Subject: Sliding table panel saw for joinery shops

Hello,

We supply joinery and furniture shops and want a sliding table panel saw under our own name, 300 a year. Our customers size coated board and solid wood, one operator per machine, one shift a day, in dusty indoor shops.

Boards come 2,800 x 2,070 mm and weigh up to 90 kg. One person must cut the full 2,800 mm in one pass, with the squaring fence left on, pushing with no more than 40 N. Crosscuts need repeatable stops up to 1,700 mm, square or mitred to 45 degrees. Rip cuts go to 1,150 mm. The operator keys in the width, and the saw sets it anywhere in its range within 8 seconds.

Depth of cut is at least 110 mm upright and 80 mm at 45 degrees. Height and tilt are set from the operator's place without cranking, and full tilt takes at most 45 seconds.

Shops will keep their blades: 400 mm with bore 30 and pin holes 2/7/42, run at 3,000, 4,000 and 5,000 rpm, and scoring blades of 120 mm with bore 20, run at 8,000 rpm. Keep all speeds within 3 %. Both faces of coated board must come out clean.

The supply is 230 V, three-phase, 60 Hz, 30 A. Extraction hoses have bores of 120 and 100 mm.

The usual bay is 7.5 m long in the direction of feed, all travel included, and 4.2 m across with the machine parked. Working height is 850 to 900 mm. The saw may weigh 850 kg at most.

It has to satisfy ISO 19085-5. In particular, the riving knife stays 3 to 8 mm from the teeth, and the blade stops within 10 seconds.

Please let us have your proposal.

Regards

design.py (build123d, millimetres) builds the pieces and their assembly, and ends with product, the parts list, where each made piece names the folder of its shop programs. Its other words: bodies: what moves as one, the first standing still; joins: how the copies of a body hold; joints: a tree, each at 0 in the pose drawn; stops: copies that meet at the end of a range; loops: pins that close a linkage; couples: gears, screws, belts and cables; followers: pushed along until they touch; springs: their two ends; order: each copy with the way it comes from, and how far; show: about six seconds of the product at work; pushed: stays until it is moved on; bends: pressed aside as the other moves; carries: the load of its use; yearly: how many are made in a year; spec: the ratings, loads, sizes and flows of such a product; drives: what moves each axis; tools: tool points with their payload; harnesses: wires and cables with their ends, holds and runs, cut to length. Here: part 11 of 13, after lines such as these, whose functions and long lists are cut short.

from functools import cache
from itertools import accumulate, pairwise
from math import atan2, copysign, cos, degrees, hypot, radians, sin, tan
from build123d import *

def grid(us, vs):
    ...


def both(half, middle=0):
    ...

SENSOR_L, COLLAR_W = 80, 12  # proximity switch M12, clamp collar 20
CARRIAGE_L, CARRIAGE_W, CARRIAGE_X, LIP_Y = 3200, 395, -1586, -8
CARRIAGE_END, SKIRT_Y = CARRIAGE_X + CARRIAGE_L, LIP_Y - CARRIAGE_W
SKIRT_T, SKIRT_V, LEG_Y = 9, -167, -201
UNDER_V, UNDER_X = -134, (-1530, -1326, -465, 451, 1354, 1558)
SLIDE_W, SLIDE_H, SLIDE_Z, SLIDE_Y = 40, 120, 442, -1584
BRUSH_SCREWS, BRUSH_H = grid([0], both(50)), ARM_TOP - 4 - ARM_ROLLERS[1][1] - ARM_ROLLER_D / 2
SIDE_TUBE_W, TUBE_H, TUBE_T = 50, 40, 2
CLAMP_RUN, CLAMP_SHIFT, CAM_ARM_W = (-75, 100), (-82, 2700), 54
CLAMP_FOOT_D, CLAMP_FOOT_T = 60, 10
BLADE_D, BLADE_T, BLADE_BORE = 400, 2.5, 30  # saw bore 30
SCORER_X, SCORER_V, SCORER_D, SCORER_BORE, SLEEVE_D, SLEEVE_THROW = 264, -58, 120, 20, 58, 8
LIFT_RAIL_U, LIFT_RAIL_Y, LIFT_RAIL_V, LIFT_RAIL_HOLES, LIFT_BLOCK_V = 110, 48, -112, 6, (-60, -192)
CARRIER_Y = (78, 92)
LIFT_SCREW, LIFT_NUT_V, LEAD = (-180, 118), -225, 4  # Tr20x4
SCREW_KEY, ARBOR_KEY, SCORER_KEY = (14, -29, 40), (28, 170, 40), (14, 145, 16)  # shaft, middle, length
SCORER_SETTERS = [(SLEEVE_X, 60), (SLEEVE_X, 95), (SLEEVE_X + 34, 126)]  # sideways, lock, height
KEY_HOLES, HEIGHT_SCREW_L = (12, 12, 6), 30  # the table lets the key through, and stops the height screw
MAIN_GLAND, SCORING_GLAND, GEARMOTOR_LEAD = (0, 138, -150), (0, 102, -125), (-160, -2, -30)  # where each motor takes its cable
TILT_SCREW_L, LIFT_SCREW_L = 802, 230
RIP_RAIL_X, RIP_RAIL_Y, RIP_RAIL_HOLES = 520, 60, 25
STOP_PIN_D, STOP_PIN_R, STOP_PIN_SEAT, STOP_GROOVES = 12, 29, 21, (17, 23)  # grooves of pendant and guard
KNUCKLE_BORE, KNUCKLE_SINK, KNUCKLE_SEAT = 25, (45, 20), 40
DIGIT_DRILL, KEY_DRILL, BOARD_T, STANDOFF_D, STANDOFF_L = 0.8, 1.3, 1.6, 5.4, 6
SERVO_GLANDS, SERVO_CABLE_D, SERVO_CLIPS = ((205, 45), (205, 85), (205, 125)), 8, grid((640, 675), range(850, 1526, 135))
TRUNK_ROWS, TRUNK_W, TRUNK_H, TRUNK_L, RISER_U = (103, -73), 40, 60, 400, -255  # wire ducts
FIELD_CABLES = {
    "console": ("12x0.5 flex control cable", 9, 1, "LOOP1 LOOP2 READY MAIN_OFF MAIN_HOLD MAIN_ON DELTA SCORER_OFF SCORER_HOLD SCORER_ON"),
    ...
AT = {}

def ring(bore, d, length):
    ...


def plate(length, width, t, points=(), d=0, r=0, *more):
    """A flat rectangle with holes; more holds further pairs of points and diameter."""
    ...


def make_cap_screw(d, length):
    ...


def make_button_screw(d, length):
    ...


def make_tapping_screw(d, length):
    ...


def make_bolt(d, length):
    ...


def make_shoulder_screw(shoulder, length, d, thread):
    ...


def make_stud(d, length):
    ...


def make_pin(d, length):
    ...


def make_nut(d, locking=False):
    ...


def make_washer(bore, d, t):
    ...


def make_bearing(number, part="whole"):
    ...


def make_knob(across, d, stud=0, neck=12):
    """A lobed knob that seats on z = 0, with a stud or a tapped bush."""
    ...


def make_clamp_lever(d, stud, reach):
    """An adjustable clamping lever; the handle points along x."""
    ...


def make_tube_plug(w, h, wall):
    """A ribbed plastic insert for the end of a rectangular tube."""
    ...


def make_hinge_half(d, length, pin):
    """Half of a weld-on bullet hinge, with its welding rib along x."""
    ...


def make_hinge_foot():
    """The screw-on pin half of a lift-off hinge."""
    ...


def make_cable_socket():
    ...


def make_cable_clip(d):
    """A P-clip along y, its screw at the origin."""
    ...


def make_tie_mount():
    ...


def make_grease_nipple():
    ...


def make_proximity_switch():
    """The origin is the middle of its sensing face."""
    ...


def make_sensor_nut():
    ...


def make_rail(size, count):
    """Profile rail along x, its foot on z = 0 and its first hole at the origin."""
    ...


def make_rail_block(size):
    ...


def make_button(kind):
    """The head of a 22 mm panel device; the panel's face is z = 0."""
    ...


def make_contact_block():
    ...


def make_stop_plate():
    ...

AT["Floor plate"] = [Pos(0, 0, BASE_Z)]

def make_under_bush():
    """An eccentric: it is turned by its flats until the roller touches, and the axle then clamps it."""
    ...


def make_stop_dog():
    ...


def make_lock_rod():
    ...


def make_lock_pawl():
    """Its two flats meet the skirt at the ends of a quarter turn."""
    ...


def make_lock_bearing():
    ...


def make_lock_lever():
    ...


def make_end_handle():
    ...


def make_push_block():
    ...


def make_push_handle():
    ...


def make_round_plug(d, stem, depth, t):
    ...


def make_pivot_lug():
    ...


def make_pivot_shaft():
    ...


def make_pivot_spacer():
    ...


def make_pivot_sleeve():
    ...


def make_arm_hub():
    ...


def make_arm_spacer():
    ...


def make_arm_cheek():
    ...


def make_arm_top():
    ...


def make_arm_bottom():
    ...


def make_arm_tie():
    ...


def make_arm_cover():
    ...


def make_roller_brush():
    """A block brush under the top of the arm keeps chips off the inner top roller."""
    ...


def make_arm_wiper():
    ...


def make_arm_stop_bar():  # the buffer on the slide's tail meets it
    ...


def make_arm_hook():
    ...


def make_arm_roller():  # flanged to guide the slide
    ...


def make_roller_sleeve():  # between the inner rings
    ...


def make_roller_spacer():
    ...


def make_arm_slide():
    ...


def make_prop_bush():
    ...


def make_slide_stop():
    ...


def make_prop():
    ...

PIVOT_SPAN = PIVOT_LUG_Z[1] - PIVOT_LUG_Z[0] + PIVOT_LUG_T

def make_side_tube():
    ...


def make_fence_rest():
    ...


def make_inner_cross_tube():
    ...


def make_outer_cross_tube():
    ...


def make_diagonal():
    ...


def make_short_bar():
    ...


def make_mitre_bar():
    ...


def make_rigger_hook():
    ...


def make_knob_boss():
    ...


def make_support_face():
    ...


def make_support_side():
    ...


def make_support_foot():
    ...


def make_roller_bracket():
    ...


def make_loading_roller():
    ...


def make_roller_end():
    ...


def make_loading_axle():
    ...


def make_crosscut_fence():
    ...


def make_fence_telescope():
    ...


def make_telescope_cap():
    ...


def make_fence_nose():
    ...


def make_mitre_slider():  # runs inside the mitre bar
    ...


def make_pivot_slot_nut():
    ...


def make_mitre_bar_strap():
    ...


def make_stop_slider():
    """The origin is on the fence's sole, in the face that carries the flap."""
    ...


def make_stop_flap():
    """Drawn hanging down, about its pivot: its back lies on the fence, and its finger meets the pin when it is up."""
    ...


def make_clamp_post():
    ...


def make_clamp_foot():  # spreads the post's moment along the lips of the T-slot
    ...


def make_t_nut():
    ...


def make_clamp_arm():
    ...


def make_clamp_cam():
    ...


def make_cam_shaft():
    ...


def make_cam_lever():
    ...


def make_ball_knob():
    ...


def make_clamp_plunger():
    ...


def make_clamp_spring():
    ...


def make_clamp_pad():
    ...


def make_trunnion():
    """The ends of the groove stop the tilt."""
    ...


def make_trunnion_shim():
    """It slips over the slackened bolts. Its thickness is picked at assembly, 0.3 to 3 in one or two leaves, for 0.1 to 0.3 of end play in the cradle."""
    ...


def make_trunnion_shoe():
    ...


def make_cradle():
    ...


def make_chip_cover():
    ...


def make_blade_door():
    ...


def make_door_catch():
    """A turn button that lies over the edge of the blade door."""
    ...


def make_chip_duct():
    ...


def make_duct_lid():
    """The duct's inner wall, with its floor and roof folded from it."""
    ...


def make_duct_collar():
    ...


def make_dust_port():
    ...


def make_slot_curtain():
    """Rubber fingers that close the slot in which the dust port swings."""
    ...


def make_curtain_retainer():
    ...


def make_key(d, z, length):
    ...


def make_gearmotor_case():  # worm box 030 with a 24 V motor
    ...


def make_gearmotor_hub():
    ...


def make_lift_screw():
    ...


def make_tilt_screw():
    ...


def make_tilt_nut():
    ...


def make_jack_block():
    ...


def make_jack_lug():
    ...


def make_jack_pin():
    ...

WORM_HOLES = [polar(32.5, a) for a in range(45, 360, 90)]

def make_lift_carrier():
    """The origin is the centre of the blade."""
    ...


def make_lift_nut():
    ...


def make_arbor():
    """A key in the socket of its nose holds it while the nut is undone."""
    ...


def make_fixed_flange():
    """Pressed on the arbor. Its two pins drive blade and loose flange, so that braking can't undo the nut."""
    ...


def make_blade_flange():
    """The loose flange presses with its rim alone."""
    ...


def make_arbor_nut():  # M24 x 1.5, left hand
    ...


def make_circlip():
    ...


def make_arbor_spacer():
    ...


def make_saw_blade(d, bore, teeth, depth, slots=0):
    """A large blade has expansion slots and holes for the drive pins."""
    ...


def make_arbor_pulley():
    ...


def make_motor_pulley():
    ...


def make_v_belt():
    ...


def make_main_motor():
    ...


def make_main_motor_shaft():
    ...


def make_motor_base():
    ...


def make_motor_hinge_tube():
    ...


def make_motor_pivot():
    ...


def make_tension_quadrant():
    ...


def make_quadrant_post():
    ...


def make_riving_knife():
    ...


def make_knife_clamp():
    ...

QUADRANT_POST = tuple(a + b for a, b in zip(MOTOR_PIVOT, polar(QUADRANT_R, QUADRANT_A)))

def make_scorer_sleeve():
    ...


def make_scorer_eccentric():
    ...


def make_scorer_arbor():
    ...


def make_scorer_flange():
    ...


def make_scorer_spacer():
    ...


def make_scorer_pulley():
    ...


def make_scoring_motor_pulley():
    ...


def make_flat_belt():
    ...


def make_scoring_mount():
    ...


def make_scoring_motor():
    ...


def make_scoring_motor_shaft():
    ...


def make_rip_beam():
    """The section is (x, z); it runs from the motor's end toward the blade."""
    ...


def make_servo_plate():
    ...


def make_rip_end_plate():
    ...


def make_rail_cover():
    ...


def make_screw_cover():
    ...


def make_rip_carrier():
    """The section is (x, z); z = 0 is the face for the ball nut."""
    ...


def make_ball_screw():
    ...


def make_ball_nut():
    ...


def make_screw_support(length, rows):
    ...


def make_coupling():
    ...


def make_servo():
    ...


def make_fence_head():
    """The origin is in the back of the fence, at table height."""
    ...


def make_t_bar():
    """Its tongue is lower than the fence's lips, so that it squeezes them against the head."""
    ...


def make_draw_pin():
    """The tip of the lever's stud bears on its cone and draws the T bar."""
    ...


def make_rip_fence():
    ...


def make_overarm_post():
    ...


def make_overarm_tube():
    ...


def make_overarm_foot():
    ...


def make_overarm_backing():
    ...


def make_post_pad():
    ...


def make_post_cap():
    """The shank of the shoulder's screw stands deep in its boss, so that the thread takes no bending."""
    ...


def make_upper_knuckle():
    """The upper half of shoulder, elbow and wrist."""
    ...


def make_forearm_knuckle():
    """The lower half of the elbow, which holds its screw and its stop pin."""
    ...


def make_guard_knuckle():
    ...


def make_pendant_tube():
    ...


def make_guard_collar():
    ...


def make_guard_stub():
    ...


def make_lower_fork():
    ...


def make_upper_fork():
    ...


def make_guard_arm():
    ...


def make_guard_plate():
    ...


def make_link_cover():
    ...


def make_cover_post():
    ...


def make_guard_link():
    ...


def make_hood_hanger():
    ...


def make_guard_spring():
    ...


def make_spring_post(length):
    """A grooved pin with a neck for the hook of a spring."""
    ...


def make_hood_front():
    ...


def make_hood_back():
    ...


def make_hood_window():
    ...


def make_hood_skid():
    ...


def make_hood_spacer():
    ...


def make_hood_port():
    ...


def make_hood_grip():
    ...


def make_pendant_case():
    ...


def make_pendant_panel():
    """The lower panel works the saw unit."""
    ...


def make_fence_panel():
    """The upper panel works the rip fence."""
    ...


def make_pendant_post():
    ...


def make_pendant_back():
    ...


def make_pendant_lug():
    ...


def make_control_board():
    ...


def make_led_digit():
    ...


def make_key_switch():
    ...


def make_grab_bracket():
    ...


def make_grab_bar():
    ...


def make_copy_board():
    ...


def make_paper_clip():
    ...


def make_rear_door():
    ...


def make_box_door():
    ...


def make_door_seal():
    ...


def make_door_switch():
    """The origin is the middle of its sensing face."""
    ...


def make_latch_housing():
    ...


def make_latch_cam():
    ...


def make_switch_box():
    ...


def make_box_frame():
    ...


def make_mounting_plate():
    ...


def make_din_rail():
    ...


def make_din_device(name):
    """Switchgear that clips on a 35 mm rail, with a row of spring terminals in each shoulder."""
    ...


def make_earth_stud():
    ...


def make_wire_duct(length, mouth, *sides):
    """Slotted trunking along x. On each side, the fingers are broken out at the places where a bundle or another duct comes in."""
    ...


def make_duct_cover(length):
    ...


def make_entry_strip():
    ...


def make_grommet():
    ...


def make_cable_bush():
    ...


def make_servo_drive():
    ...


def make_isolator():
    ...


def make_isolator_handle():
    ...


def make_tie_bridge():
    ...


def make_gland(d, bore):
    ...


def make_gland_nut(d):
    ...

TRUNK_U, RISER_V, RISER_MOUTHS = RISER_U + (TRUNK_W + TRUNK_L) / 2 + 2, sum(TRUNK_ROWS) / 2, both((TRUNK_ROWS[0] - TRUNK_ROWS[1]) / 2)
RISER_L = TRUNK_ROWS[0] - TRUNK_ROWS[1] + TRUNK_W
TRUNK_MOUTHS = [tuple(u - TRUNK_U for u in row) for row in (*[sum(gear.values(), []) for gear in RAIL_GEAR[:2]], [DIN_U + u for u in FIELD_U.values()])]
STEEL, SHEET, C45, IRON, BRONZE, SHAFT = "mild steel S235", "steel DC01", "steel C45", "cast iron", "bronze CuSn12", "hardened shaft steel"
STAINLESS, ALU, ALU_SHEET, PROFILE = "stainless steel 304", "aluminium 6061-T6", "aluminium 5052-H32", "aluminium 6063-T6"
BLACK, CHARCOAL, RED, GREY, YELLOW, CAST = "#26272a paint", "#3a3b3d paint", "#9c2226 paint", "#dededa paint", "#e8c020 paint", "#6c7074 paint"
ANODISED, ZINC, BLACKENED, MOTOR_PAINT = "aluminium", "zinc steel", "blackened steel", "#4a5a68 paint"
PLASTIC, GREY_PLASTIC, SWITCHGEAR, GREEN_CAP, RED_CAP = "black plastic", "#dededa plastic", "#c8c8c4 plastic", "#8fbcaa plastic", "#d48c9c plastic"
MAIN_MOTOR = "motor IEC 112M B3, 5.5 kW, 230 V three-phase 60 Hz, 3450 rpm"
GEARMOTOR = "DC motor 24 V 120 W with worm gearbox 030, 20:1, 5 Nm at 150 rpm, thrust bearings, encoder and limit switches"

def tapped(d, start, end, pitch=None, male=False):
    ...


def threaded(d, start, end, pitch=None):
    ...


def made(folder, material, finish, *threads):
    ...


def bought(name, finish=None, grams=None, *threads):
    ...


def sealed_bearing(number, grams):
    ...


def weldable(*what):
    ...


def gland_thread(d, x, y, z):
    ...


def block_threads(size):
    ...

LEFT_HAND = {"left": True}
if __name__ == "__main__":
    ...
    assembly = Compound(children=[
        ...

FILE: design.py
        *[at * make_stop_dog() for at in AT["Stop dog"]],  # Stop dog
        *[at * make_bearing(6000) for at in AT["Under roller"]],  # Under roller
        *[at * make_under_bush() for at in AT["Under bush"]],  # Under bush
        *[at * make_round_plug(33, 32, 1, 1.5) for at in AT["Skirt plug"]],  # Skirt plug
        *[at * make_lock_bearing() for at in AT["Lock bearing"]],  # Lock bearing
        *[at * make_cap_screw(4, 20) for at in AT["Lock bearing screw"]],  # Lock bearing screw
        *[at * make_end_handle() for at in AT["End handle"]],  # End handle
        *[at * make_push_block() for at in AT["Push block"]],  # Push block
        *[at * make_push_handle() for at in AT["Push handle"]],  # Push handle
        *[at * make_round_plug(25, 16.1, 10, 4) for at in AT["Push handle plug"]],  # Push handle plug
        *[at * make_knob(32, 8, 40) for at in AT["Push knob"]],  # Push knob
        *[at * make_lock_rod() for at in AT["Lock rod"]],  # Lock rod
        *[at * make_lock_pawl() for at in AT["Lock pawl"]],  # Lock pawl
        *[at * make_lock_lever() for at in AT["Lock lever"]],  # Lock lever
        *[at * make_stud(5, 5) for at in AT["Lock set screw"]],  # Lock set screw
        *[at * make_pivot_lug() for at in AT["Pivot lug"]],  # Pivot lug
        *[at * make_pivot_shaft() for at in AT["Pivot shaft"]],  # Pivot shaft
        *[at * make_nut(20) for at in AT["Nut M20"]],  # Nut M20
        *[at * make_pivot_spacer() for at in AT["Pivot spacer"]],  # Pivot spacer
        *[at * make_pivot_sleeve() for at in AT["Pivot sleeve"]],  # Pivot sleeve
        *[at * make_bearing(6005, "inner") for at in AT["Pivot inner ring"]],  # Pivot inner ring
        *[at * make_bearing(6005, "outer") for at in AT["Pivot outer ring"]],  # Pivot outer ring
        *[at * make_arm_hub() for at in AT["Arm hub"]],  # Arm hub
        *[at * make_arm_spacer() for at in AT["Arm spacer"]],  # Arm spacer
        *[at * make_arm_cheek() for at in AT["Arm cheek"]],  # Arm cheek
        *[at * make_arm_top() for at in AT["Arm top"]],  # Arm top
        *[at * make_arm_bottom() for at in AT["Arm bottom"]],  # Arm bottom
        *[at * make_arm_tie() for at in AT["Arm tie"]],  # Arm tie
        *[at * make_arm_cover() for at in AT["Arm cover"]],  # Arm cover
        *[at * make_arm_wiper() for at in AT["Arm wiper"]],  # Arm wiper
        *[at * make_roller_brush() for at in AT["Roller brush"]],  # Roller brush
        *[at * make_arm_stop_bar() for at in AT["Arm stop bar"]],  # Arm stop bar
        *[at * make_arm_hook() for at in AT["Arm hook"]],  # Arm hook
        *[at * make_arm_roller() for at in AT["Arm roller"]],  # Arm roller
        *[at * make_roller_sleeve() for at in AT["Roller sleeve"]],  # Roller sleeve
        *[at * make_bearing(6001) for at in AT["Arm roller bearing"]],  # Arm roller bearing
        *[at * make_roller_spacer() for at in AT["Roller spacer"]],  # Roller spacer
        *[at * make_bolt(12, 80) for at in AT["Arm roller bolt"]],  # Arm roller bolt
        *[at * make_nut(12) for at in AT["Arm roller nut"]],  # Arm roller nut
        *[at * make_arm_slide() for at in AT["Arm slide"]],  # Arm slide
        *[at * make_tube_plug(SLIDE_W, SLIDE_H, 2.5) for at in AT["Slide plug"]],  # Slide plug
        *[at * make_prop_bush() for at in AT["Prop bush"]],  # Prop bush
        *[at * make_slide_stop() for at in AT["Slide stop"]],  # Slide stop
        *[at * make_washer(8.2, 20, 16) for at in AT["Tail buffer"]],  # Tail buffer
        *[at * make_cap_screw(8, 30) for at in AT["Tail screw"]],  # Tail screw
        *[at * make_nut(8, True) for at in AT["Lock nut M8"]],  # Lock nut M8
        *[at * make_prop() for at in AT["Prop"]],  # Prop
        *[at * make_side_tube() for at in AT["Side tube"]],  # Side tube
        *[at * make_fence_rest() for at in AT["Fence rest"]],  # Fence rest
        *[at * make_inner_cross_tube() for at in AT["Inner cross tube"]],  # Inner cross tube
        *[at * make_outer_cross_tube() for at in AT["Outer cross tube"]],  # Outer cross tube
        *[at * make_diagonal() for at in AT["Diagonal"]],  # Diagonal
        *[at * make_short_bar() for at in AT["Short bar"]],  # Short bar
        *[at * make_mitre_bar() for at in AT["Mitre bar"]],  # Mitre bar
        *[at * make_cap_screw(6, 60) for at in AT["Mitre bar screw"]],  # Mitre bar screw
        *[at * make_mitre_bar_strap() for at in AT["Mitre bar strap"]],  # Mitre bar strap
        *[at * make_round_plug(23, 16.2, 5, 4) for at in AT["Side hole plug"]],  # Side hole plug
        *[at * make_tube_plug(80, TUBE_H, TUBE_T) for at in AT["Short bar plug"]],  # Short bar plug
        *[at * make_tube_plug(60, TUBE_H, 3) for at in AT["Mitre bar plug"]],  # Mitre bar plug
        *[at * make_rigger_hook() for at in AT["Rigger hook"]],  # Rigger hook
        *[at * make_knob_boss() for at in AT["Knob boss"]],  # Knob boss
        *[at * make_knob(50, 10, 110) for at in AT["Rigger knob"]],  # Rigger knob
        *[at * make_support_face() for at in AT["Support face"]],  # Support face
        *[at * make_support_side() for at in AT["Support side"]],  # Support side
        *[at * make_support_foot() for at in AT["Support foot"]],  # Support foot
        *[at * make_roller_bracket() for at in AT["Roller bracket"]],  # Roller bracket
        *[at * make_loading_axle() for at in AT["Loading axle"]],  # Loading axle
        *[at * make_button_screw(8, 16) for at in AT["Loading axle screw"]],  # Loading axle screw
        *[at * make_loading_roller() for at in AT["Loading roller"]],  # Loading roller
        *[at * make_roller_end() for at in AT["Roller end"]],  # Roller end
        *[at * make_crosscut_fence() for at in AT["Crosscut fence"]],  # Crosscut fence
        *[at * make_fence_nose() for at in AT["Fence nose"]],  # Fence nose
        *[at * make_pivot_slot_nut() for at in AT["Pivot slot nut"]],  # Pivot slot nut
        *[at * make_stud(10, 108) for at in AT["Fence pivot stud"]],  # Fence pivot stud
        *[at * make_knob(50, 10) for at in AT["Fence pivot knob"]],  # Fence pivot knob
        *[at * make_knob(56, 8, 35, 16) for at in AT["Telescope knob"]],  # Telescope knob
        *[at * make_fence_telescope() for at in AT["Fence telescope"]],  # Fence telescope
        *[at * make_telescope_cap() for at in AT["Telescope cap"]],  # Telescope cap
        *[at * make_mitre_slider() for at in AT["Mitre slider"]],  # Mitre slider
        *[at * make_pin(10, 24) for at in AT["Mitre pin"]],  # Mitre pin
        *[at * make_knob(40, 10, 15) for at in AT["Mitre knob"]],  # Mitre knob
        *[at * make_stop_slider() for at in AT["Stop slider"]],  # Stop slider
        *[at * make_knob(25, 6, 50, 16) for at in AT["Stop knob"]],  # Stop knob
        *[at * make_shoulder_screw(8, 16, 6, 11) for at in AT["Flap screw"]],  # Flap screw
        *[at * make_stop_flap() for at in AT["Stop flap"]],  # Stop flap
        *[at * make_clamp_post() for at in AT["Clamp post"]],  # Clamp post
        *[at * make_clamp_foot() for at in AT["Clamp foot"]],  # Clamp foot
        *[at * make_t_nut() for at in AT["T nut"]],  # T nut
        *[at * make_clamp_arm() for at in AT["Clamp arm"]],  # Clamp arm
        *[at * make_clamp_lever(10, 30, 70) for at in AT["Clamp arm lever"]],  # Clamp arm lever
        *[at * make_clamp_spring() for at in AT["Clamp spring"]],  # Clamp spring
        *[at * make_clamp_cam() for at in AT["Clamp cam"]],  # Clamp cam
        *[at * make_stud(6, 6) for at in AT["Cam set screw"]],  # Cam set screw
        *[at * make_cam_shaft() for at in AT["Cam shaft"]],  # Cam shaft
        *[at * make_cam_lever() for at in AT["Cam lever"]],  # Cam lever
        *[at * make_ball_knob() for at in AT["Ball knob"]],  # Ball knob
        *[at * make_clamp_plunger() for at in AT["Clamp plunger"]],  # Clamp plunger
        *[at * make_clamp_pad() for at in AT["Clamp pad"]],  # Clamp pad
        *[at * make_trunnion() for at in AT["Trunnion"]],  # Trunnion
        *[at * make_trunnion_shim() for at in AT["Trunnion shim"]],  # Trunnion shim
        *[at * make_jack_lug() for at in AT["Jack lug"]],  # Jack lug
        *[at * make_jack_block() for at in AT["Jack block"]],  # Jack block
        *[at * make_jack_pin() for at in AT["Jack pin"]],  # Jack pin
        *[at * make_gearmotor_case() for at in AT["Tilt gearmotor"]],  # Tilt gearmotor
        *[at * make_gearmotor_hub() for at in AT["Tilt gearmotor hub"]],  # Tilt gearmotor hub
        *[at * make_tilt_screw() for at in AT["Tilt screw"]],  # Tilt screw
        *[at * make_tilt_nut() for at in AT["Tilt nut"]],  # Tilt nut
        *[at * make_jack_pin() for at in AT["Tilt nut pin"]],  # Tilt nut pin
        *[at * make_cradle() for at in AT["Cradle"]],  # Cradle
        *[at * make_trunnion_shoe() for at in AT["Trunnion shoe"]],  # Trunnion shoe
        *[at * make_cap_screw(8, 20) for at in AT["Shoe screw"]],  # Shoe screw
        *[at * make_chip_cover() for at in AT["Chip cover"]],  # Chip cover
        *[at * make_door_catch() for at in AT["Door catch"]],  # Door catch
        *[at * make_washer(5.3, 10, 0.5) for at in AT["Catch washer"]],  # Catch washer
        *[at * make_hinge_half(10, 30, True) for at in AT["Blade door pin"]],  # Blade door pin
        *[at * make_pin(12, 4) for at in AT["Blade door magnet"]],  # Blade door magnet
        *[at * make_chip_duct() for at in AT["Chip duct"]],  # Chip duct
        *[at * make_duct_lid() for at in AT["Duct lid"]],  # Duct lid
        *[at * make_duct_collar() for at in AT["Duct collar"]],  # Duct collar
        *[at * make_dust_port() for at in AT["Dust port"]],  # Dust port
        *[at * make_slot_curtain() for at in AT["Slot curtain"]],  # Slot curtain
        *[at * make_curtain_retainer() for at in AT["Curtain retainer"]],  # Curtain retainer
        *[at * make_blade_door() for at in AT["Blade door"]],  # Blade door
        *[at * make_hinge_half(10, 30, False) for at in AT["Blade door socket"]],  # Blade door socket
        *[at * make_rail(20, LIFT_RAIL_HOLES) for at in AT["Lift rail"]],  # Lift rail
        *[at * make_gearmotor_case() for at in AT["Lift gearmotor"]],  # Lift gearmotor
        *[at * make_gearmotor_hub() for at in AT["Lift gearmotor hub"]],  # Lift gearmotor hub
        *[at * make_lift_screw() for at in AT["Lift screw"]],  # Lift screw
        *[at * make_lift_carrier() for at in AT["Lift carrier"]],  # Lift carrier
        *[at * make_rail_block(20) for at in AT["Lift block"]],  # Lift block
        *[at * make_lift_nut() for at in AT["Lift nut"]],  # Lift nut
        *[at * make_bearing(6006, "outer") for at in AT["Arbor outer ring"]],  # Arbor outer ring
        *[at * make_circlip() for at in AT["Circlip"]],  # Circlip
        *[at * make_riving_knife() for at in AT["Riving knife"]],  # Riving knife
        *[at * make_knife_clamp() for at in AT["Knife clamp"]],  # Knife clamp
        *[at * make_motor_pivot() for at in AT["Motor pivot"]],  # Motor pivot
        *[at * make_motor_hinge_tube() for at in AT["Motor hinge tube"]],  # Motor hinge tube
        *[at * make_washer(29.9, 54, 15) for at in AT["Motor collar"]],  # Motor collar
        *[at * make_motor_base() for at in AT["Motor base"]],  # Motor base
        *[at * make_tension_quadrant() for at in AT["Tension quadrant"]],  # Tension quadrant
        *[at * make_quadrant_post() for at in AT["Quadrant post"]],  # Quadrant post
        *[at * make_clamp_lever(12, 30, 90) for at in AT["Tension lever"]],  # Tension lever
        *[at * make_main_motor() for at in AT["Main motor"]],  # Main motor
        *[at * make_gland(25, FIELD_CABLES["main"][1]) for at in AT["Main motor gland"]],  # Main motor gland
        *[at * make_v_belt() for at in AT["V belt"]],  # V belt
        *[at * make_main_motor_shaft() for at in AT["Main motor shaft"]],  # Main motor shaft
        *[at * make_motor_pulley() for at in AT["Motor pulley"]],  # Motor pulley
        *[at * make_stud(6, 10) for at in AT["Set screw M6x10"]],  # Set screw M6x10
        *[at * make_stud(8, 16) for at in AT["Set screw M8x16"]],  # Set screw M8x16
        *[at * make_arbor() for at in AT["Arbor"]],  # Arbor
        *[at * make_bearing(6006, "inner") for at in AT["Arbor inner ring"]],  # Arbor inner ring
        *[at * make_arbor_spacer() for at in AT["Arbor spacer"]],  # Arbor spacer
        *[at * make_key(*ARBOR_KEY) for at in AT["Arbor key"]],  # Arbor key
        *[at * make_arbor_pulley() for at in AT["Arbor pulley"]],  # Arbor pulley
        *[at * make_washer(10.5, 38, 4) for at in AT["Arbor end washer"]],  # Arbor end washer
        *[at * make_fixed_flange() for at in AT["Fixed flange"]],  # Fixed flange
        *[at * make_blade_flange() for at in AT["Blade flange"]],  # Blade flange
        *[at * make_saw_blade(BLADE_D, BLADE_BORE, 60, 12, 4) for at in AT["Main blade"]],  # Main blade
        *[at * make_arbor_nut() for at in AT["Arbor nut"]],  # Arbor nut
        *[at * make_scorer_sleeve() for at in AT["Scorer sleeve"]],  # Scorer sleeve
        *[at * make_pin(6, 30) for at in AT["Sleeve pin"]],  # Sleeve pin
        *[at * make_scorer_eccentric() for at in AT["Scorer eccentric"]],  # Scorer eccentric
        *[at * make_stud(8, HEIGHT_SCREW_L) for at in AT["Scorer height screw"]],  # Scorer height screw
        *[at * make_bearing(6003, "outer") for at in AT["Scorer outer ring"]],  # Scorer outer ring
        *[at * make_scoring_mount() for at in AT["Scoring mount"]],  # Scoring mount
        *[at * make_cap_screw(8, 16) for at in AT["Scoring mount screw"]],  # Scoring mount screw
        *[at * make_scoring_motor() for at in AT["Scoring motor"]],  # Scoring motor
        *[at * make_gland(16, FIELD_CABLES["scorer"][1]) for at in AT["Scoring motor gland"]],  # Scoring motor gland
        *[at * make_flat_belt() for at in AT["Flat belt"]],  # Flat belt
        *[at * make_scoring_motor_shaft() for at in AT["Scoring motor shaft"]],  # Scoring motor shaft
        *[at * make_scoring_motor_pulley() for at in AT["Scoring motor pulley"]],  # Scoring motor pulley
        *[at * make_scorer_arbor() for at in AT["Scorer arbor"]],  # Scorer arbor
        *[at * make_bearing(6003, "inner") for at in AT["Scorer inner ring"]],  # Scorer inner ring
        *[at * make_scorer_spacer() for at in AT["Scorer spacer"]],  # Scorer spacer
        *[at * make_key(*SCORER_KEY) for at in AT["Scorer key"]],  # Scorer key
        *[at * make_scorer_pulley() for at in AT["Scorer pulley"]],  # Scorer pulley
        *[at * make_saw_blade(SCORER_D, SCORER_BORE, 24, 7) for at in AT["Scoring blade"]],  # Scoring blade
        *[at * make_scorer_flange() for at in AT["Scorer flange"]],  # Scorer flange
        *[at * make_rip_beam() for at in AT["Rip beam"]],  # Rip beam
        *[at * make_nut(10) for at in AT["Rip beam nut"]],  # Rip beam nut
        *[at * make_rail(25, RIP_RAIL_HOLES) for at in AT["Rip rail"]],  # Rip rail
        *[at * make_screw_support(20, (10,)) for at in AT["Floating support"]],  # Floating support
        *[at * make_screw_support(27, (6, 21)) for at in AT["Fixed support"]],  # Fixed support
        *[at * make_servo_plate() for at in AT["Servo plate"]],  # Servo plate
        *[at * make_rip_end_plate() for at in AT["Rip end plate"]],  # Rip end plate
        *[at * make_servo() for at in AT["Servo"]],  # Servo
        *[at * make_rail_cover() for at in AT["Rail cover"]],  # Rail cover
        *[at * make_screw_cover() for at in AT["Screw cover"]],  # Screw cover
        *[at * make_ball_screw() for at in AT["Ball screw"]],  # Ball screw
        *[at * make_washer(19.5, 34, 20) for at in AT["Screw buffer"]],  # Screw buffer
        *[at * make_coupling() for at in AT["Coupling"]],  # Coupling
        *[at * make_cap_screw(5, 16) for at in AT["Coupling screw"]],  # Coupling screw
        *[at * make_pin(19, 55) for at in AT["Servo shaft"]],  # Servo shaft
        *[at * make_rip_carrier() for at in AT["Rip carrier"]],  # Rip carrier
        *[at * make_rail_block(25) for at in AT["Rip block"]],  # Rip block
        *[at * make_ball_nut() for at in AT["Ball nut"]],  # Ball nut
        *[at * make_fence_head() for at in AT["Fence head"]],  # Fence head
        *[at * make_cap_screw(10, 45) for at in AT["Fence head screw"]],  # Fence head screw
        *[at * make_t_bar() for at in AT["T bar"]],  # T bar
        *[at * make_cap_screw(6, 65) for at in AT["T bar screw"]],  # T bar screw
        *[at * make_draw_pin() for at in AT["Draw pin"]],  # Draw pin
        *[at * make_clamp_lever(10, 45, 70) for at in AT["Rip fence lever"]],  # Rip fence lever
        *[at * make_rip_fence() for at in AT["Rip fence"]],  # Rip fence
        *[at * make_cap_screw(4, 6) for at in AT["Rip stop screw"]],  # Rip stop screw
        *[at * make_overarm_backing() for at in AT["Overarm backing"]],  # Overarm backing
        *[at * make_overarm_foot() for at in AT["Overarm foot"]],  # Overarm foot
        *[at * make_overarm_tube() for at in AT["Overarm tube"]],  # Overarm tube
        *[at * make_overarm_post() for at in AT["Overarm post"]],  # Overarm post
        *[at * make_cable_socket() for at in AT["Cable socket"]],  # Cable socket
        *[at * make_post_pad() for at in AT["Post pad"]],  # Post pad
        *[at * make_bolt(8, 16) for at in AT["Bolt M8x16"]],  # Bolt M8x16
        *[at * make_bolt(8, 20) for at in AT["Bolt M8x20"]],  # Bolt M8x20
        *[at * make_post_cap() for at in AT["Post cap"]],  # Post cap
        *[at * make_shoulder_screw(KNUCKLE_BORE, 90, 20, 27) for at in AT["Knuckle screw"]],  # Knuckle screw
        *[at * make_guard_collar() for at in AT["Guard collar"]],  # Guard collar
        *[at * make_guard_stub() for at in AT["Guard stub"]],  # Guard stub
        *[at * make_lower_fork() for at in AT["Lower fork"]],  # Lower fork
        *[at * make_upper_fork() for at in AT["Upper fork"]],  # Upper fork
        *[at * make_clamp_lever(16, 100, 90) for at in AT["Guard lever"]],  # Guard lever
        *[at * make_guard_knuckle() for at in AT["Guard knuckle"]],  # Guard knuckle
        *[at * make_guard_arm() for at in AT["Guard arm"]],  # Guard arm
        *[at * make_guard_plate() for at in AT["Guard plate"]],  # Guard plate
        *[at * make_link_cover() for at in AT["Link cover"]],  # Link cover
        *[at * make_cover_post() for at in AT["Cover post"]],  # Cover post
        *[at * make_tapping_screw(4.8, 19) for at in AT["Cover post screw"]],  # Cover post screw
        *[at * make_spring_post(30) for at in AT["Spring anchor"]],  # Spring anchor
        *[at * make_guard_spring() for at in AT["Guard spring"]],  # Guard spring
        *[at * make_guard_link() for at in AT["Guard link"]],  # Guard link
        *[at * make_shoulder_screw(10, 12, 8, 6) for at in AT["Link screw"]],  # Link screw
        *[at * make_washer(10.5, 20, 2) for at in AT["Link washer"]],  # Link washer
        *[at * make_washer(10.2, 20, 3) for at in AT["Link disc spring"]],  # Link disc spring
        *[at * make_spring_post(25) for at in AT["Spring pin"]],  # Spring pin
        *[at * make_hood_front() for at in AT["Hood front"]],  # Hood front
        *[at * make_hood_back() for at in AT["Hood back"]],  # Hood back
        *[at * make_hood_window() for at in AT["Hood window"]],  # Hood window
        *[at * make_hood_skid() for at in AT["Hood skid"]],  # Hood skid
        *[at * make_hood_spacer() for at in AT["Hood spacer"]],  # Hood spacer
        *[at * make_hood_hanger() for at in AT["Hood hanger"]],  # Hood hanger
        *[at * make_hood_port() for at in AT["Hood port"]],  # Hood port
        *[at * make_button_screw(5, 16) for at in AT["Hood port screw"]],  # Hood port screw
        *[at * make_hood_grip() for at in AT["Hood grip"]],  # Hood grip
        *[at * make_upper_knuckle() for at in AT["Upper knuckle"]],  # Upper knuckle
        *[at * make_pendant_tube() for at in AT["Upper arm tube"]],  # Upper arm tube
        *[at * make_forearm_knuckle() for at in AT["Forearm knuckle"]],  # Forearm knuckle
        *[at * make_pendant_tube() for at in AT["Forearm tube"]],  # Forearm tube
        *[at * make_tie_mount() for at in AT["Tie mount"]],  # Tie mount
        *[at * make_shoulder_screw(KNUCKLE_BORE, 50, 20, 27) for at in AT["Wrist screw"]],  # Wrist screw
        *[at * make_pendant_lug() for at in AT["Pendant lug"]],  # Pendant lug
        *[at * make_pendant_back() for at in AT["Pendant back"]],  # Pendant back
        *[at * make_gland_nut(20) for at in AT["Socket nut"]],  # Socket nut
        *[at * make_pendant_case() for at in AT["Pendant case"]],  # Pendant case
        *[at * make_pendant_post() for at in AT["Pendant post"]],  # Pendant post
        *[at * make_pendant_panel() for at in AT["Pendant panel"]],  # Pendant panel
        *[at * make_fence_panel() for at in AT["Fence panel"]],  # Fence panel
        *[at * ring(3, STANDOFF_D + 0.04, STANDOFF_L) for at in AT["Board standoff"]],  # Board standoff
        *[at * make_control_board() for at in AT["Control board"]],  # Control board
        *[at * make_led_digit() for at in AT["LED digit"]],  # LED digit
        *[at * make_key_switch() for at in AT["Key switch"]],  # Key switch
        *[at * make_button_screw(3, 6) for at in AT["Board screw"]],  # Board screw
        *[at * make_button("flush") for at in AT["Pendant lamp"]],  # Pendant lamp
        *[at * make_button("window") for at in AT["Fence lamp"]],  # Fence lamp
        *[at * make_button("flush") for at in AT["Fence button"]],  # Fence button
        *[at * make_button("selector") for at in AT["Selector"]],  # Selector
        *[at * make_grab_bracket() for at in AT["Grab bracket"]],  # Grab bracket
        *[at * make_grab_bar() for at in AT["Grab bar"]],  # Grab bar
        *[at * make_tapping_screw(5.5, 25) for at in AT["Grab screw"]],  # Grab screw
        *[at * make_copy_board() for at in AT["Copy board"]],  # Copy board
        *[at * make_paper_clip() for at in AT["Paper clip"]],  # Paper clip
        *[at * make_switch_box() for at in AT["Switch box"]],  # Switch box
        *[at * make_box_frame() for at in AT["Box frame"]],  # Box frame
        *[at * make_washer(8.4, 16, 10) for at in AT["Plate spacer"]],  # Plate spacer
        *[at * make_mounting_plate() for at in AT["Mounting plate"]],  # Mounting plate
        *[at * make_din_rail() for at in AT["DIN rail"]],  # DIN rail
        *[at * make_wire_duct(TRUNK_L, 16, TRUNK_MOUTHS[1], TRUNK_MOUTHS[0]) for at in AT["Upper duct"]],  # Upper duct
        *[at * make_wire_duct(TRUNK_L, 16, TRUNK_MOUTHS[2], TRUNK_MOUTHS[1]) for at in AT["Lower duct"]],  # Lower duct
        *[at * make_duct_cover(TRUNK_L) for at in AT["Wire duct cover"]],  # Wire duct cover
        *[at * make_wire_duct(RISER_L, TRUNK_W, RISER_MOUTHS, ()) for at in AT["Riser duct"]],  # Riser duct
        *[at * make_duct_cover(RISER_L) for at in AT["Riser duct cover"]],  # Riser duct cover
        *[at * make_din_device("Main breaker") for at in AT["Main breaker"]],  # Main breaker
        *[at * make_din_device("Scorer breaker") for at in AT["Scorer breaker"]],  # Scorer breaker
        *[at * make_din_device("Branch breaker") for at in AT["Branch breaker"]],  # Branch breaker
        *[at * make_din_device("Power supply") for at in AT["Power supply"]],  # Power supply
        *[at * make_din_device("Fuse module") for at in AT["Fuse module"]],  # Fuse module
        *[at * make_din_device("Brake unit") for at in AT["Brake unit"]],  # Brake unit
        *[at * make_din_device("Contactor") for at in AT["Contactor"]],  # Contactor
        *[at * make_din_device("Overload relay") for at in AT["Overload relay"]],  # Overload relay
        *[at * make_din_device("Terminal row") for at in AT["Terminal row"]],  # Terminal row
        *[at * make_din_device("Star delta timer") for at in AT["Star delta timer"]],  # Star delta timer
        *[at * make_din_device("Safety relay") for at in AT["Safety relay"]],  # Safety relay
        *[at * make_din_device("Reversing relay") for at in AT["Reversing relay"]],  # Reversing relay
        *[at * make_servo_drive() for at in AT["Servo drive"]],  # Servo drive
        *[at * make_tapping_screw(4.2, 13) for at in AT["Servo drive screw"]],  # Servo drive screw
        *[at * make_gland(25, 13.4) for at in AT["Supply gland"]],  # Supply gland
        *[at * make_gland_nut(25) for at in AT["Supply gland nut"]],  # Supply gland nut
        *[at * make_gland(20, SERVO_CABLE_D) for at in AT["Servo gland"]],  # Servo gland
        *[at * make_gland_nut(20) for at in AT["Servo gland nut"]],  # Servo gland nut
        *[at * make_entry_strip() for at in AT["Entry strip"]],  # Entry strip
        *[at * make_grommet() for at in AT["Grommet"]],  # Grommet
        *[at * make_cable_bush() for at in AT["Cable bush"]],  # Cable bush
        *[at * make_earth_stud() for at in AT["Earth stud"]],  # Earth stud
        *[at * make_cable_clip(SERVO_CABLE_D) for at in AT["Cable clip"]],  # Cable clip
        *[at * make_tie_bridge() for at in AT["Tie bridge"]],  # Tie bridge
        *[at * make_grease_nipple() for at in AT["Grease nipple"]],  # Grease nipple
        *[at * make_washer(20, 40, COLLAR_W) for at in AT["Stop collar"]],  # Stop collar
        *[at * make_proximity_switch() for at in AT["Proximity switch"]],  # Proximity switch
        *[at * make_sensor_nut() for at in AT["Sensor nut"]],  # Sensor nut
        *[at * make_button("flush") for at in AT["Start button"]],  # Start button
        *[at * make_button("flush") for at in AT["Stop button"]],  # Stop button
        *[at * make_button("mushroom") for at in AT["Emergency stop"]],  # Emergency stop
        *[at * make_stop_plate() for at in AT["Legend plate"]],  # Legend plate
        *[at * make_contact_block() for at in AT["Contact block"]],  # Contact block
        *[at * make_contact_block() for at in AT["Selector block"]],  # Selector block
        *[at * make_contact_block() for at in AT["Lamp block"]],  # Lamp block
        *[at * make_isolator() for at in AT["Isolator"]],  # Isolator
        *[at * make_washer(22, 64, 7) for at in AT["Isolator bezel"]],  # Isolator bezel

        *[at * make_hinge_foot() for at in AT["Hinge pin"]],  # Hinge pin
        *[at * make_button_screw(5, 8) for at in AT["Hinge screw"]],  # Hinge screw
        *[at * make_isolator_handle() for at in AT["Isolator handle"]],  # Isolator handle
        *[at * make_rear_door() for at in AT["Rear door"]],  # Rear door
        *[at * make_box_door() for at in AT["Box door"]],  # Box door
        *[at * make_door_seal() for at in AT["Door seal"]],  # Door seal
        *[at * make_door_switch() for at in AT["Door switch"]],  # Door switch
        *[at * plate(60, 25, 13, grid(both(15), [0]), 5.5, 2) for at in AT["Switch magnet"]],  # Switch magnet
        *[at * make_hinge_half(16, 50, False) for at in AT["Hinge socket"]],  # Hinge socket
        *[at * make_latch_housing() for at in AT["Latch housing"]],  # Latch housing
        *[at * make_washer(22, 30, 6) for at in AT["Latch bezel"]],  # Latch bezel
        *[at * make_latch_cam() for at in AT["Latch cam"]],  # Latch cam
        *[at * make_nut(5) for at in AT["Nut M5"]],  # Nut M5
        *[at * make_nut(6) for at in AT["Nut M6"]],  # Nut M6
        *[at * make_nut(16) for at in AT["Nut M16"]],  # Nut M16
        *[at * make_bolt(10, 20) for at in AT["Bolt M10x20"]],  # Bolt M10x20
        *[at * make_bolt(10, 25) for at in AT["Bolt M10x25"]],  # Bolt M10x25
        *[at * make_bolt(12, 30) for at in AT["Bolt M12x30"]],  # Bolt M12x30
        *[at * make_cap_screw(5, 12) for at in AT["Cap screw M5x12"]],  # Cap screw M5x12
        *[at * make_cap_screw(5, 20) for at in AT["Cap screw M5x20"]],  # Cap screw M5x20
        *[at * make_cap_screw(6, 16) for at in AT["Cap screw M6x16"]],  # Cap screw M6x16
        *[at * make_cap_screw(6, 20) for at in AT["Cap screw M6x20"]],  # Cap screw M6x20
        *[at * make_cap_screw(6, 25) for at in AT["Cap screw M6x25"]],  # Cap screw M6x25
        *[at * make_cap_screw(6, 50) for at in AT["Cap screw M6x50"]],  # Cap screw M6x50
        *[at * make_button_screw(5, 10) for at in AT["Button screw M5x10"]],  # Button screw M5x10
        *[at * make_button_screw(5, 12) for at in AT["Button screw M5x12"]],  # Button screw M5x12
        *[at * make_button_screw(5, 20) for at in AT["Button screw M5x20"]],  # Button screw M5x20
        *[at * make_button_screw(6, 12) for at in AT["Button screw M6x12"]],  # Button screw M6x12
        *[at * make_button_screw(6, 16) for at in AT["Button screw M6x16"]],  # Button screw M6x16
        *[at * make_tapping_screw(4.2, 9.5) for at in AT["Tapping screw 4.2x9.5"]],  # Tapping screw 4.2x9.5
        *[at * make_pin(6, 14) for at in AT["Link stop pin"]],  # Link stop pin
        *[at * make_pin(6, 20) for at in AT["Dowel pin 6x20"]],  # Dowel pin 6x20
        *[at * make_pin(STOP_PIN_D, 30) for at in AT["Dowel pin 12x30"]],  # Dowel pin 12x30
        *[at * make_washer(8.4, 16, 0.5) for at in AT["Wave washer M8"]],  # Wave washer M8
        *[at * make_washer(25.2, 44, 2) for at in AT["Thrust washer"]],  # Thrust washer
        *[at * make_washer(5.3, 22, 2) for at in AT["Shaft end washer"]],  # Shaft end washer
        *[at * make_key(*SCREW_KEY) for at in AT["Lead screw key"]],  # Lead screw key
        *[at * make_tube_plug(SIDE_TUBE_W, TUBE_H, TUBE_T) for at in AT["Tube plug 50x40"]],  # Tube plug 50x40
    ])

product = {
    "name": "Sliding table panel saw",
    "yearly": 300,
    "pieces": {
        "Floor plate": made("floor_plate", STEEL, BLACK),
        "Front wall": made("front_wall", STEEL, BLACK),
        "Spine back": made("spine_back", STEEL, BLACK),
        "Hatch": made("hatch", SHEET, BLACK),
        "Deck plate": made("deck_plate", STEEL, BLACK),
        "Beam pad": made("beam_pad", STEEL, BLACK),
        "Left wall": made("left_wall", STEEL, BLACK),
        "Right wall": made("right_wall", STEEL, BLACK),
        "Rear wall": made("rear_wall", STEEL, BLACK),
        "Plinth half": made("plinth_half", STEEL, BLACK),
        "Levelling tab": made("levelling_tab", STEEL, BLACK),
        "Levelling bolt": bought("ISO4017 M16x130"),
        "Floor pad": made("floor_pad", STEEL, BLACK),
        "Table lug": made("table_lug", STEEL, BLACK),
        "Sling lug": made("sling_lug", STEEL, BLACK),
        "Fascia": made("fascia", SHEET, BLACK),
        "Console": made("console", SHEET, RED),
        "Console cheek": made("console_cheek", STEEL, BLACK),
        "Console stud": weldable("weld stud ISO 13918 M5 x 12", "steel", 2, threaded(5, 1, 12)),
        "Console washer": bought("ISO7089 M5"),
        "Desk plate": made("desk_plate", ALU_SHEET, ANODISED),
        "Iron table": made("iron_table", IRON, "steel"),
        "Table lip": made("table_lip", ALU, ANODISED),
        "Lip screw": bought("ISO10642 M5x12"),
        "Table stud": bought("ROD M16x100"),
        "Side extension": made("side_extension", STEEL, GREY),
        "Extension rib": made("extension_rib", STEEL, GREY),
        "Outfeed extension": made("outfeed_extension", STEEL, GREY),
        "Extension brace": made("extension_brace", STEEL, GREY),
        "Lower beam": made("lower_beam", PROFILE, ANODISED),
        "Beam nut plate": made("beam_nut_plate", STEEL, ZINC),
        "Beam bolt": bought("ISO4017 M12x40"),
        "Lower guide": made("lower_guide", SHAFT, "chrome"),
        "Beam end plate": made("beam_end_plate", STEEL, BLACK),
        "Notch strip": made("notch_strip", STEEL, BLACKENED),
        "Strip screw": bought("ISO7380 M4x10"),
        "Buffer": bought("polyurethane block buffer 80 x 20 x 12, 90 Shore A, with steel bushes", "black rubber", 30),
        "Roller cage": made("roller_cage", SHEET, ZINC),
        "Rod wiper": made("rod_wiper", "felt", "grey felt"),
        "Wiper plate": made("wiper_plate", SHEET, ZINC),
        "Lock nut M5": bought("ISO7040 M5"),
        "Roller axle": made("roller_axle", SHAFT, "steel"),
        "Carriage roller": made("carriage_roller", "bearing steel 100Cr6", "chrome"),
        "Sliding table": made("sliding_table", PROFILE, ANODISED, *[tapped(8, (y, UNDER_V, x - CARRIAGE_X), (y + step, UNDER_V, x - CARRIAGE_X)) for y, step in ((SKIRT_Y + SKIRT_T, -8), (LEG_Y, 12)) for x in UNDER_X]),
        "Upper guide": made("upper_guide", SHAFT, "chrome"),
        "Carriage end plate": made("carriage_end_plate", STEEL, BLACK),
        "Under axle": made("under_axle", C45, BLACKENED, threaded(8, -0.5, -8)),
        "Stop dog": made("stop_dog", STEEL, BLACKENED),
        "Under roller": sealed_bearing(6000, 19),
        "Under bush": made("under_bush", C45, BLACKENED),
        "Skirt plug": bought("self-adhesive cover cap 32", PLASTIC, 2),
        "Lock bearing": made("lock_bearing", "acetal (POM)", PLASTIC),
        "Lock bearing screw": bought("ISO4762 M4x20"),
        "End handle": made("end_handle", "aluminium A356", BLACK),
        "Push block": made("push_block", ALU, ANODISED, tapped(10, (-31, -14, -14), (-19, -14, -14))),
        "Push handle": made("push_handle", ALU, ANODISED, threaded(10, -2.5, -15)),
        "Push handle plug": bought("round ribbed insert 25", PLASTIC, 4),
        "Push knob": bought("lobed knob 32, stud M8 x 40", PLASTIC, 30, threaded(8, 0, -40)),
        "Lock rod": made("lock_rod", STEEL, BLACKENED),
        "Lock pawl": made("lock_pawl", C45, BLACKENED),
        "Lock lever": made("lock_lever", ALU, BLACK),
        "Lock set screw": bought("ISO4026 M5x5"),
        "Pivot lug": made("pivot_lug", STEEL, BLACK),
        "Pivot shaft": made("pivot_shaft", C45, BLACKENED, threaded(20, 1 - PIVOT_SPAN, -PIVOT_SPAN - 30)),
        "Nut M20": bought("ISO4032 M20", BLACKENED),
        "Pivot spacer": made("pivot_spacer", STEEL, BLACKENED),
        "Pivot sleeve": made("pivot_sleeve", STEEL, "steel"),
        "Pivot inner ring": sealed_bearing(6005, 40),
        "Pivot outer ring": sealed_bearing(6005, 40),
        "Arm hub": made("arm_hub", STEEL, BLACK),
        "Arm spacer": made("arm_spacer", STEEL, BLACK),
        "Arm cheek": made("arm_cheek", STEEL, BLACK),
        "Arm top": made("arm_top", STEEL, BLACK),
        "Arm bottom": made("arm_bottom", STEEL, BLACK),
        "Arm tie": made("arm_tie", STEEL, BLACK),
        "Arm cover": made("arm_cover", STEEL, BLACK),
        "Arm wiper": made("arm_wiper", "felt", "grey felt"),
        "Roller brush": bought("block brush 120 x 36, nylon bristles, two inserts M5", PLASTIC, 55, *[tapped(5, (u, v, 0), (u, v, 10)) for u, v in BRUSH_SCREWS]),
        "Arm stop bar": made("arm_stop_bar", STEEL, BLACK),
        "Arm hook": made("arm_hook", STAINLESS, "steel"),
        "Arm roller": made("arm_roller", "acetal (POM)", "white plastic"),
        "Roller sleeve": made("roller_sleeve", STEEL, "steel"),
        "Arm roller bearing": sealed_bearing(6001, 22),
        "Roller spacer": made("roller_spacer", STEEL, ZINC),
        "Arm roller bolt": bought("ISO4017 M12x80", BLACKENED),
        "Arm roller nut": bought("ISO4032 M12", BLACKENED),
        "Arm slide": made("arm_slide", STEEL, BLACK),
        "Slide plug": bought("ribbed tube insert 120 x 40", PLASTIC, 25),
        "Prop bush": made("prop_bush", STEEL, BLACK, tapped(20, 0, -40)),
        "Slide stop": made("slide_stop", STEEL, BLACK),
        "Tail buffer": bought("buffer bush 8.2 x 20 x 16 with steel core", "black rubber", 10),
        "Tail screw": bought("ISO4762 M8x30"),
        "Lock nut M8": bought("ISO7040 M8"),
        "Prop": made("prop", C45, ZINC, threaded(20, 0, -130)),
        "Side tube": made("side_tube", STEEL, GREY),
        "Fence rest": made("fence_rest", STEEL, GREY),
        "Inner cross tube": made("inner_cross_tube", STEEL, GREY),
        "Outer cross tube": made("outer_cross_tube", STEEL, GREY),
        "Diagonal": made("diagonal", STEEL, GREY),
        "Short bar": made("short_bar", STEEL, GREY),
        "Mitre bar": made("mitre_bar", PROFILE, ANODISED),
        "Mitre bar screw": bought("ISO4762 M6x60", ZINC),
        "Mitre bar strap": made("mitre_bar_strap", STEEL, ZINC),
        "Side hole plug": bought("hole plug 16", PLASTIC, 2),
        "Short bar plug": bought("ribbed tube insert 80 x 40", PLASTIC, 15),
        "Mitre bar plug": bought("ribbed tube insert 60 x 40", PLASTIC, 12),
        "Rigger hook": made("rigger_hook", STEEL, BLACK),
        "Knob boss": made("knob_boss", STEEL, GREY),
        "Rigger knob": bought("lobed knob 50, stud M10 x 110", PLASTIC, 100, threaded(10, 0, -110)),
        "Support face": made("support_face", STEEL, GREY),
        "Support side": made("support_side", STEEL, GREY),
        "Support foot": made("support_foot", STEEL, GREY),
        "Roller bracket": made("roller_bracket", STEEL, GREY),
        "Loading axle": made("loading_axle", STEEL, ZINC),
        "Loading axle screw": bought("ISO7380 M8x16"),
        "Loading roller": made("loading_roller", STEEL, "chrome"),
        "Roller end": made("roller_end", "acetal (POM)", "#b02a35 plastic"),
        "Crosscut fence": made("crosscut_fence", PROFILE, ANODISED),
        "Fence nose": made("fence_nose", "ABS", PLASTIC),
        "Pivot slot nut": made("pivot_slot_nut", STEEL, ZINC, tapped(10, 0, 6)),
        "Fence pivot stud": bought("ROD M10x108"),
        "Fence pivot knob": bought("lobed knob 50, bush M10", PLASTIC, 40, tapped(10, 0, 20)),
        "Telescope knob": bought("lobed knob 56, stud M8 x 35", PLASTIC, 55, threaded(8, 0, -35)),
        "Fence telescope": made("fence_telescope", PROFILE, ANODISED),
        "Telescope cap": made("telescope_cap", "ABS", "dark grey plastic"),
        "Mitre slider": made("mitre_slider", STEEL, ZINC),
        "Mitre pin": bought("ISO2338 10x24"),
        "Mitre knob": bought("lobed knob 40, stud M10 x 15", PLASTIC, 40, threaded(10, 0, -15)),
        "Stop slider": made("stop_slider", ALU, ANODISED),
        "Stop knob": bought("lobed knob 25, stud M6 x 50", PLASTIC, 20, threaded(6, 0, -50)),
        "Flap screw": bought("shoulder screw ISO 7379 8 x 16", BLACKENED, 15, threaded(6, -16, -27)),
        "Stop flap": made("stop_flap", ALU_SHEET, ANODISED),
        "Clamp post": made("clamp_post", C45, "chrome", threaded(10, CLAMP_FOOT_T - 3, -18)),
        "Clamp foot": made("clamp_foot", STEEL, ZINC),
        "T nut": bought("T-nut DIN 508 M10 x 12", BLACKENED, 20, tapped(10, -7, 7)),
        "Clamp arm": made("clamp_arm", ALU, "grey paint"),
        "Clamp arm lever": bought("clamping lever M10 x 30", PLASTIC, 90, threaded(10, 0, -30)),
        "Clamp spring": made("clamp_spring", "spring steel", "steel"),
        "Clamp cam": made("clamp_cam", C45, BLACKENED),
        "Cam set screw": bought("ISO4026 M6x6"),
        "Cam shaft": made("cam_shaft", C45, "chrome", tapped(8, (-11, 0, CAM_ARM_W), (11, 0, CAM_ARM_W))),
        "Cam lever": made("cam_lever", C45, "chrome", threaded(8, 122.5, 134)),
        "Ball knob": bought("ball knob DIN 319 40 M8", "#f59a1b plastic", 40, tapped(8, 0, 18)),
        "Clamp plunger": made("clamp_plunger", C45, "chrome", threaded(8, -106.5, -115.5)),
        "Clamp pad": made("clamp_pad", ALU, ANODISED, tapped(8, 0, -12)),
        "Trunnion": made("trunnion", IRON, CAST),
        "Trunnion shim": made("trunnion_shim", STAINLESS, "steel"),
        "Jack lug": made("jack_lug", STEEL, BLACK),
        "Jack block": made("jack_block", ALU, ANODISED, tapped(10, (-40, 0, 0), (-28, 0, 0)), tapped(10, (40, 0, 0), (28, 0, 0))),
        "Jack pin": made("jack_pin", C45, BLACKENED, threaded(10, -2, -9)),
        "Tilt gearmotor": bought(GEARMOTOR, MOTOR_PAINT, 2900, *[tapped(6, (u, v, 0), (u, v, -11)) for u, v in WORM_HOLES]),
        "Tilt gearmotor hub": bought(GEARMOTOR, "steel", 160),
        "Tilt screw": made("tilt_screw", C45, "steel", threaded(20, 280, TILT_SCREW_L, LEAD)),
        "Tilt nut": made("tilt_nut", BRONZE, "bronze", tapped(20, -22, 22, LEAD), tapped(10, (-21.8, 0, 0), (-12.5, 0, 0)), tapped(10, (21.8, 0, 0), (12.5, 0, 0))),
        "Tilt nut pin": made("jack_pin", C45, BLACKENED, threaded(10, -2, -9)),
        "Cradle": made("cradle", IRON, CAST, tapped(14, (*SCORER_SETTERS[0], -16), (*SCORER_SETTERS[0], -32), 1)),
        "Trunnion shoe": made("trunnion_shoe", BRONZE, "bronze"),
        "Shoe screw": bought("ISO4762 M8x20"),
        "Chip cover": made("chip_cover", SHEET, YELLOW),
        "Door catch": made("door_catch", STEEL, ZINC),
        "Catch washer": bought("DIN137 M5"),
        "Blade door pin": weldable("weld-on hinge 60 x 10", YELLOW, 22),
        "Blade door magnet": bought("MAGNET 12x4"),
        "Chip duct": made("chip_duct", SHEET, BLACK),
        "Duct lid": made("duct_lid", SHEET, BLACK),
        "Duct collar": made("duct_collar", SHEET, BLACK),
        "Dust port": made("dust_port", SHEET, BLACK),
        "Slot curtain": made("slot_curtain", "rubber EPDM", "black rubber"),
        "Curtain retainer": made("curtain_retainer", STEEL, ZINC),
        "Blade door": made("blade_door", SHEET, YELLOW),
        "Blade door socket": weldable("weld-on hinge 60 x 10", YELLOW, 18),
        "Lift rail": bought("profile rail guide 20 x 350, two square blocks", "steel", 780),
        "Lift gearmotor": bought(GEARMOTOR, MOTOR_PAINT, 2900, *[tapped(6, (u, v, 0), (u, v, -11)) for u, v in WORM_HOLES]),
        "Lift gearmotor hub": bought(GEARMOTOR, "steel", 160),
        "Lift screw": made("lift_screw", C45, "steel", threaded(20, 2.5, LIFT_SCREW_L, LEAD)),
        "Lift carrier": made("lift_carrier", IRON, CAST, tapped(12, *[(QUADRANT_POST[0], y, QUADRANT_POST[1]) for y in CARRIER_Y])),
        "Lift block": bought("profile rail guide 20 x 350, two square blocks", "steel", 300, *block_threads(20)),
        "Lift nut": made("lift_nut", BRONZE, "bronze", tapped(20, -8, 40, LEAD)),
        "Arbor outer ring": sealed_bearing(6006, 58),
        "Circlip": dict(bought("internal circlip DIN 472 55 x 2", BLACKENED, 8), material="spring steel", flexible=True),
        "Riving knife": made("riving_knife", "spring steel", "steel"),
        "Knife clamp": made("knife_clamp", STEEL, ZINC),
        "Motor pivot": made("motor_pivot", C45, "steel"),
        "Motor hinge tube": made("motor_hinge_tube", STEEL, BLACK),
        "Motor collar": bought("split clamp collar 30", BLACKENED, 160),
        "Motor base": made("motor_base", STEEL, BLACK),
        "Tension quadrant": made("tension_quadrant", STEEL, BLACK),
        "Quadrant post": made("quadrant_post", C45, ZINC, threaded(12, CARRIER_Y[1] - 14, CARRIER_Y[1] - 2)),
        "Tension lever": bought("clamping lever M12 x 30", PLASTIC, 130, threaded(12, 0, -30)),
        "Main motor": bought(MAIN_MOTOR, MOTOR_PAINT, 40000, gland_thread(25, *MAIN_GLAND)),
        "Main motor gland": bought("cable gland M25 x 1.5 for 9 to 14", PLASTIC, 20, threaded(25, 0, -12, 1.5)),
        "V belt": dict(bought("V-belt XPA 800", "black rubber", 90), material="rubber"),  # drawn 8 shorter; the motor swings out 4 to tension it
        "Main motor shaft": bought(MAIN_MOTOR, "steel", 500),
        "Motor pulley": made("motor_pulley", ALU, "aluminium"),
        "Set screw M6x10": bought("ISO4026 M6x10"),
        "Set screw M8x16": bought("ISO4026 M8x16"),
        "Arbor": made("arbor", C45, "steel", threaded(24, -21, -9, 1.5) | LEFT_HAND),
        "Arbor inner ring": sealed_bearing(6006, 58),
        "Arbor spacer": made("arbor_spacer", STEEL, "steel"),
        "Arbor key": bought("key DIN 6885 A 8 x 7 x 40", "steel", 17),
        "Arbor pulley": made("arbor_pulley", ALU, "aluminium"),
        "Arbor end washer": bought("shaft end washer 38 x 10.5 x 4", ZINC, 33),
        "Fixed flange": made("fixed_flange", C45, BLACKENED),
        "Blade flange": made("blade_flange", C45, BLACKENED),
        "Main blade": bought("carbide-tipped saw blade 400 x 3.5/2.5 x 30, 60 teeth, pin holes 2/7/42", "steel", 2350),  # its tips are drawn as thin as its plate
        "Arbor nut": made("arbor_nut", C45, BLACKENED, tapped(24, 0, 10, 1.5) | LEFT_HAND),
        "Scorer sleeve": made("scorer_sleeve", C45, "steel"),
        "Sleeve pin": bought("ISO2338 6x30"),
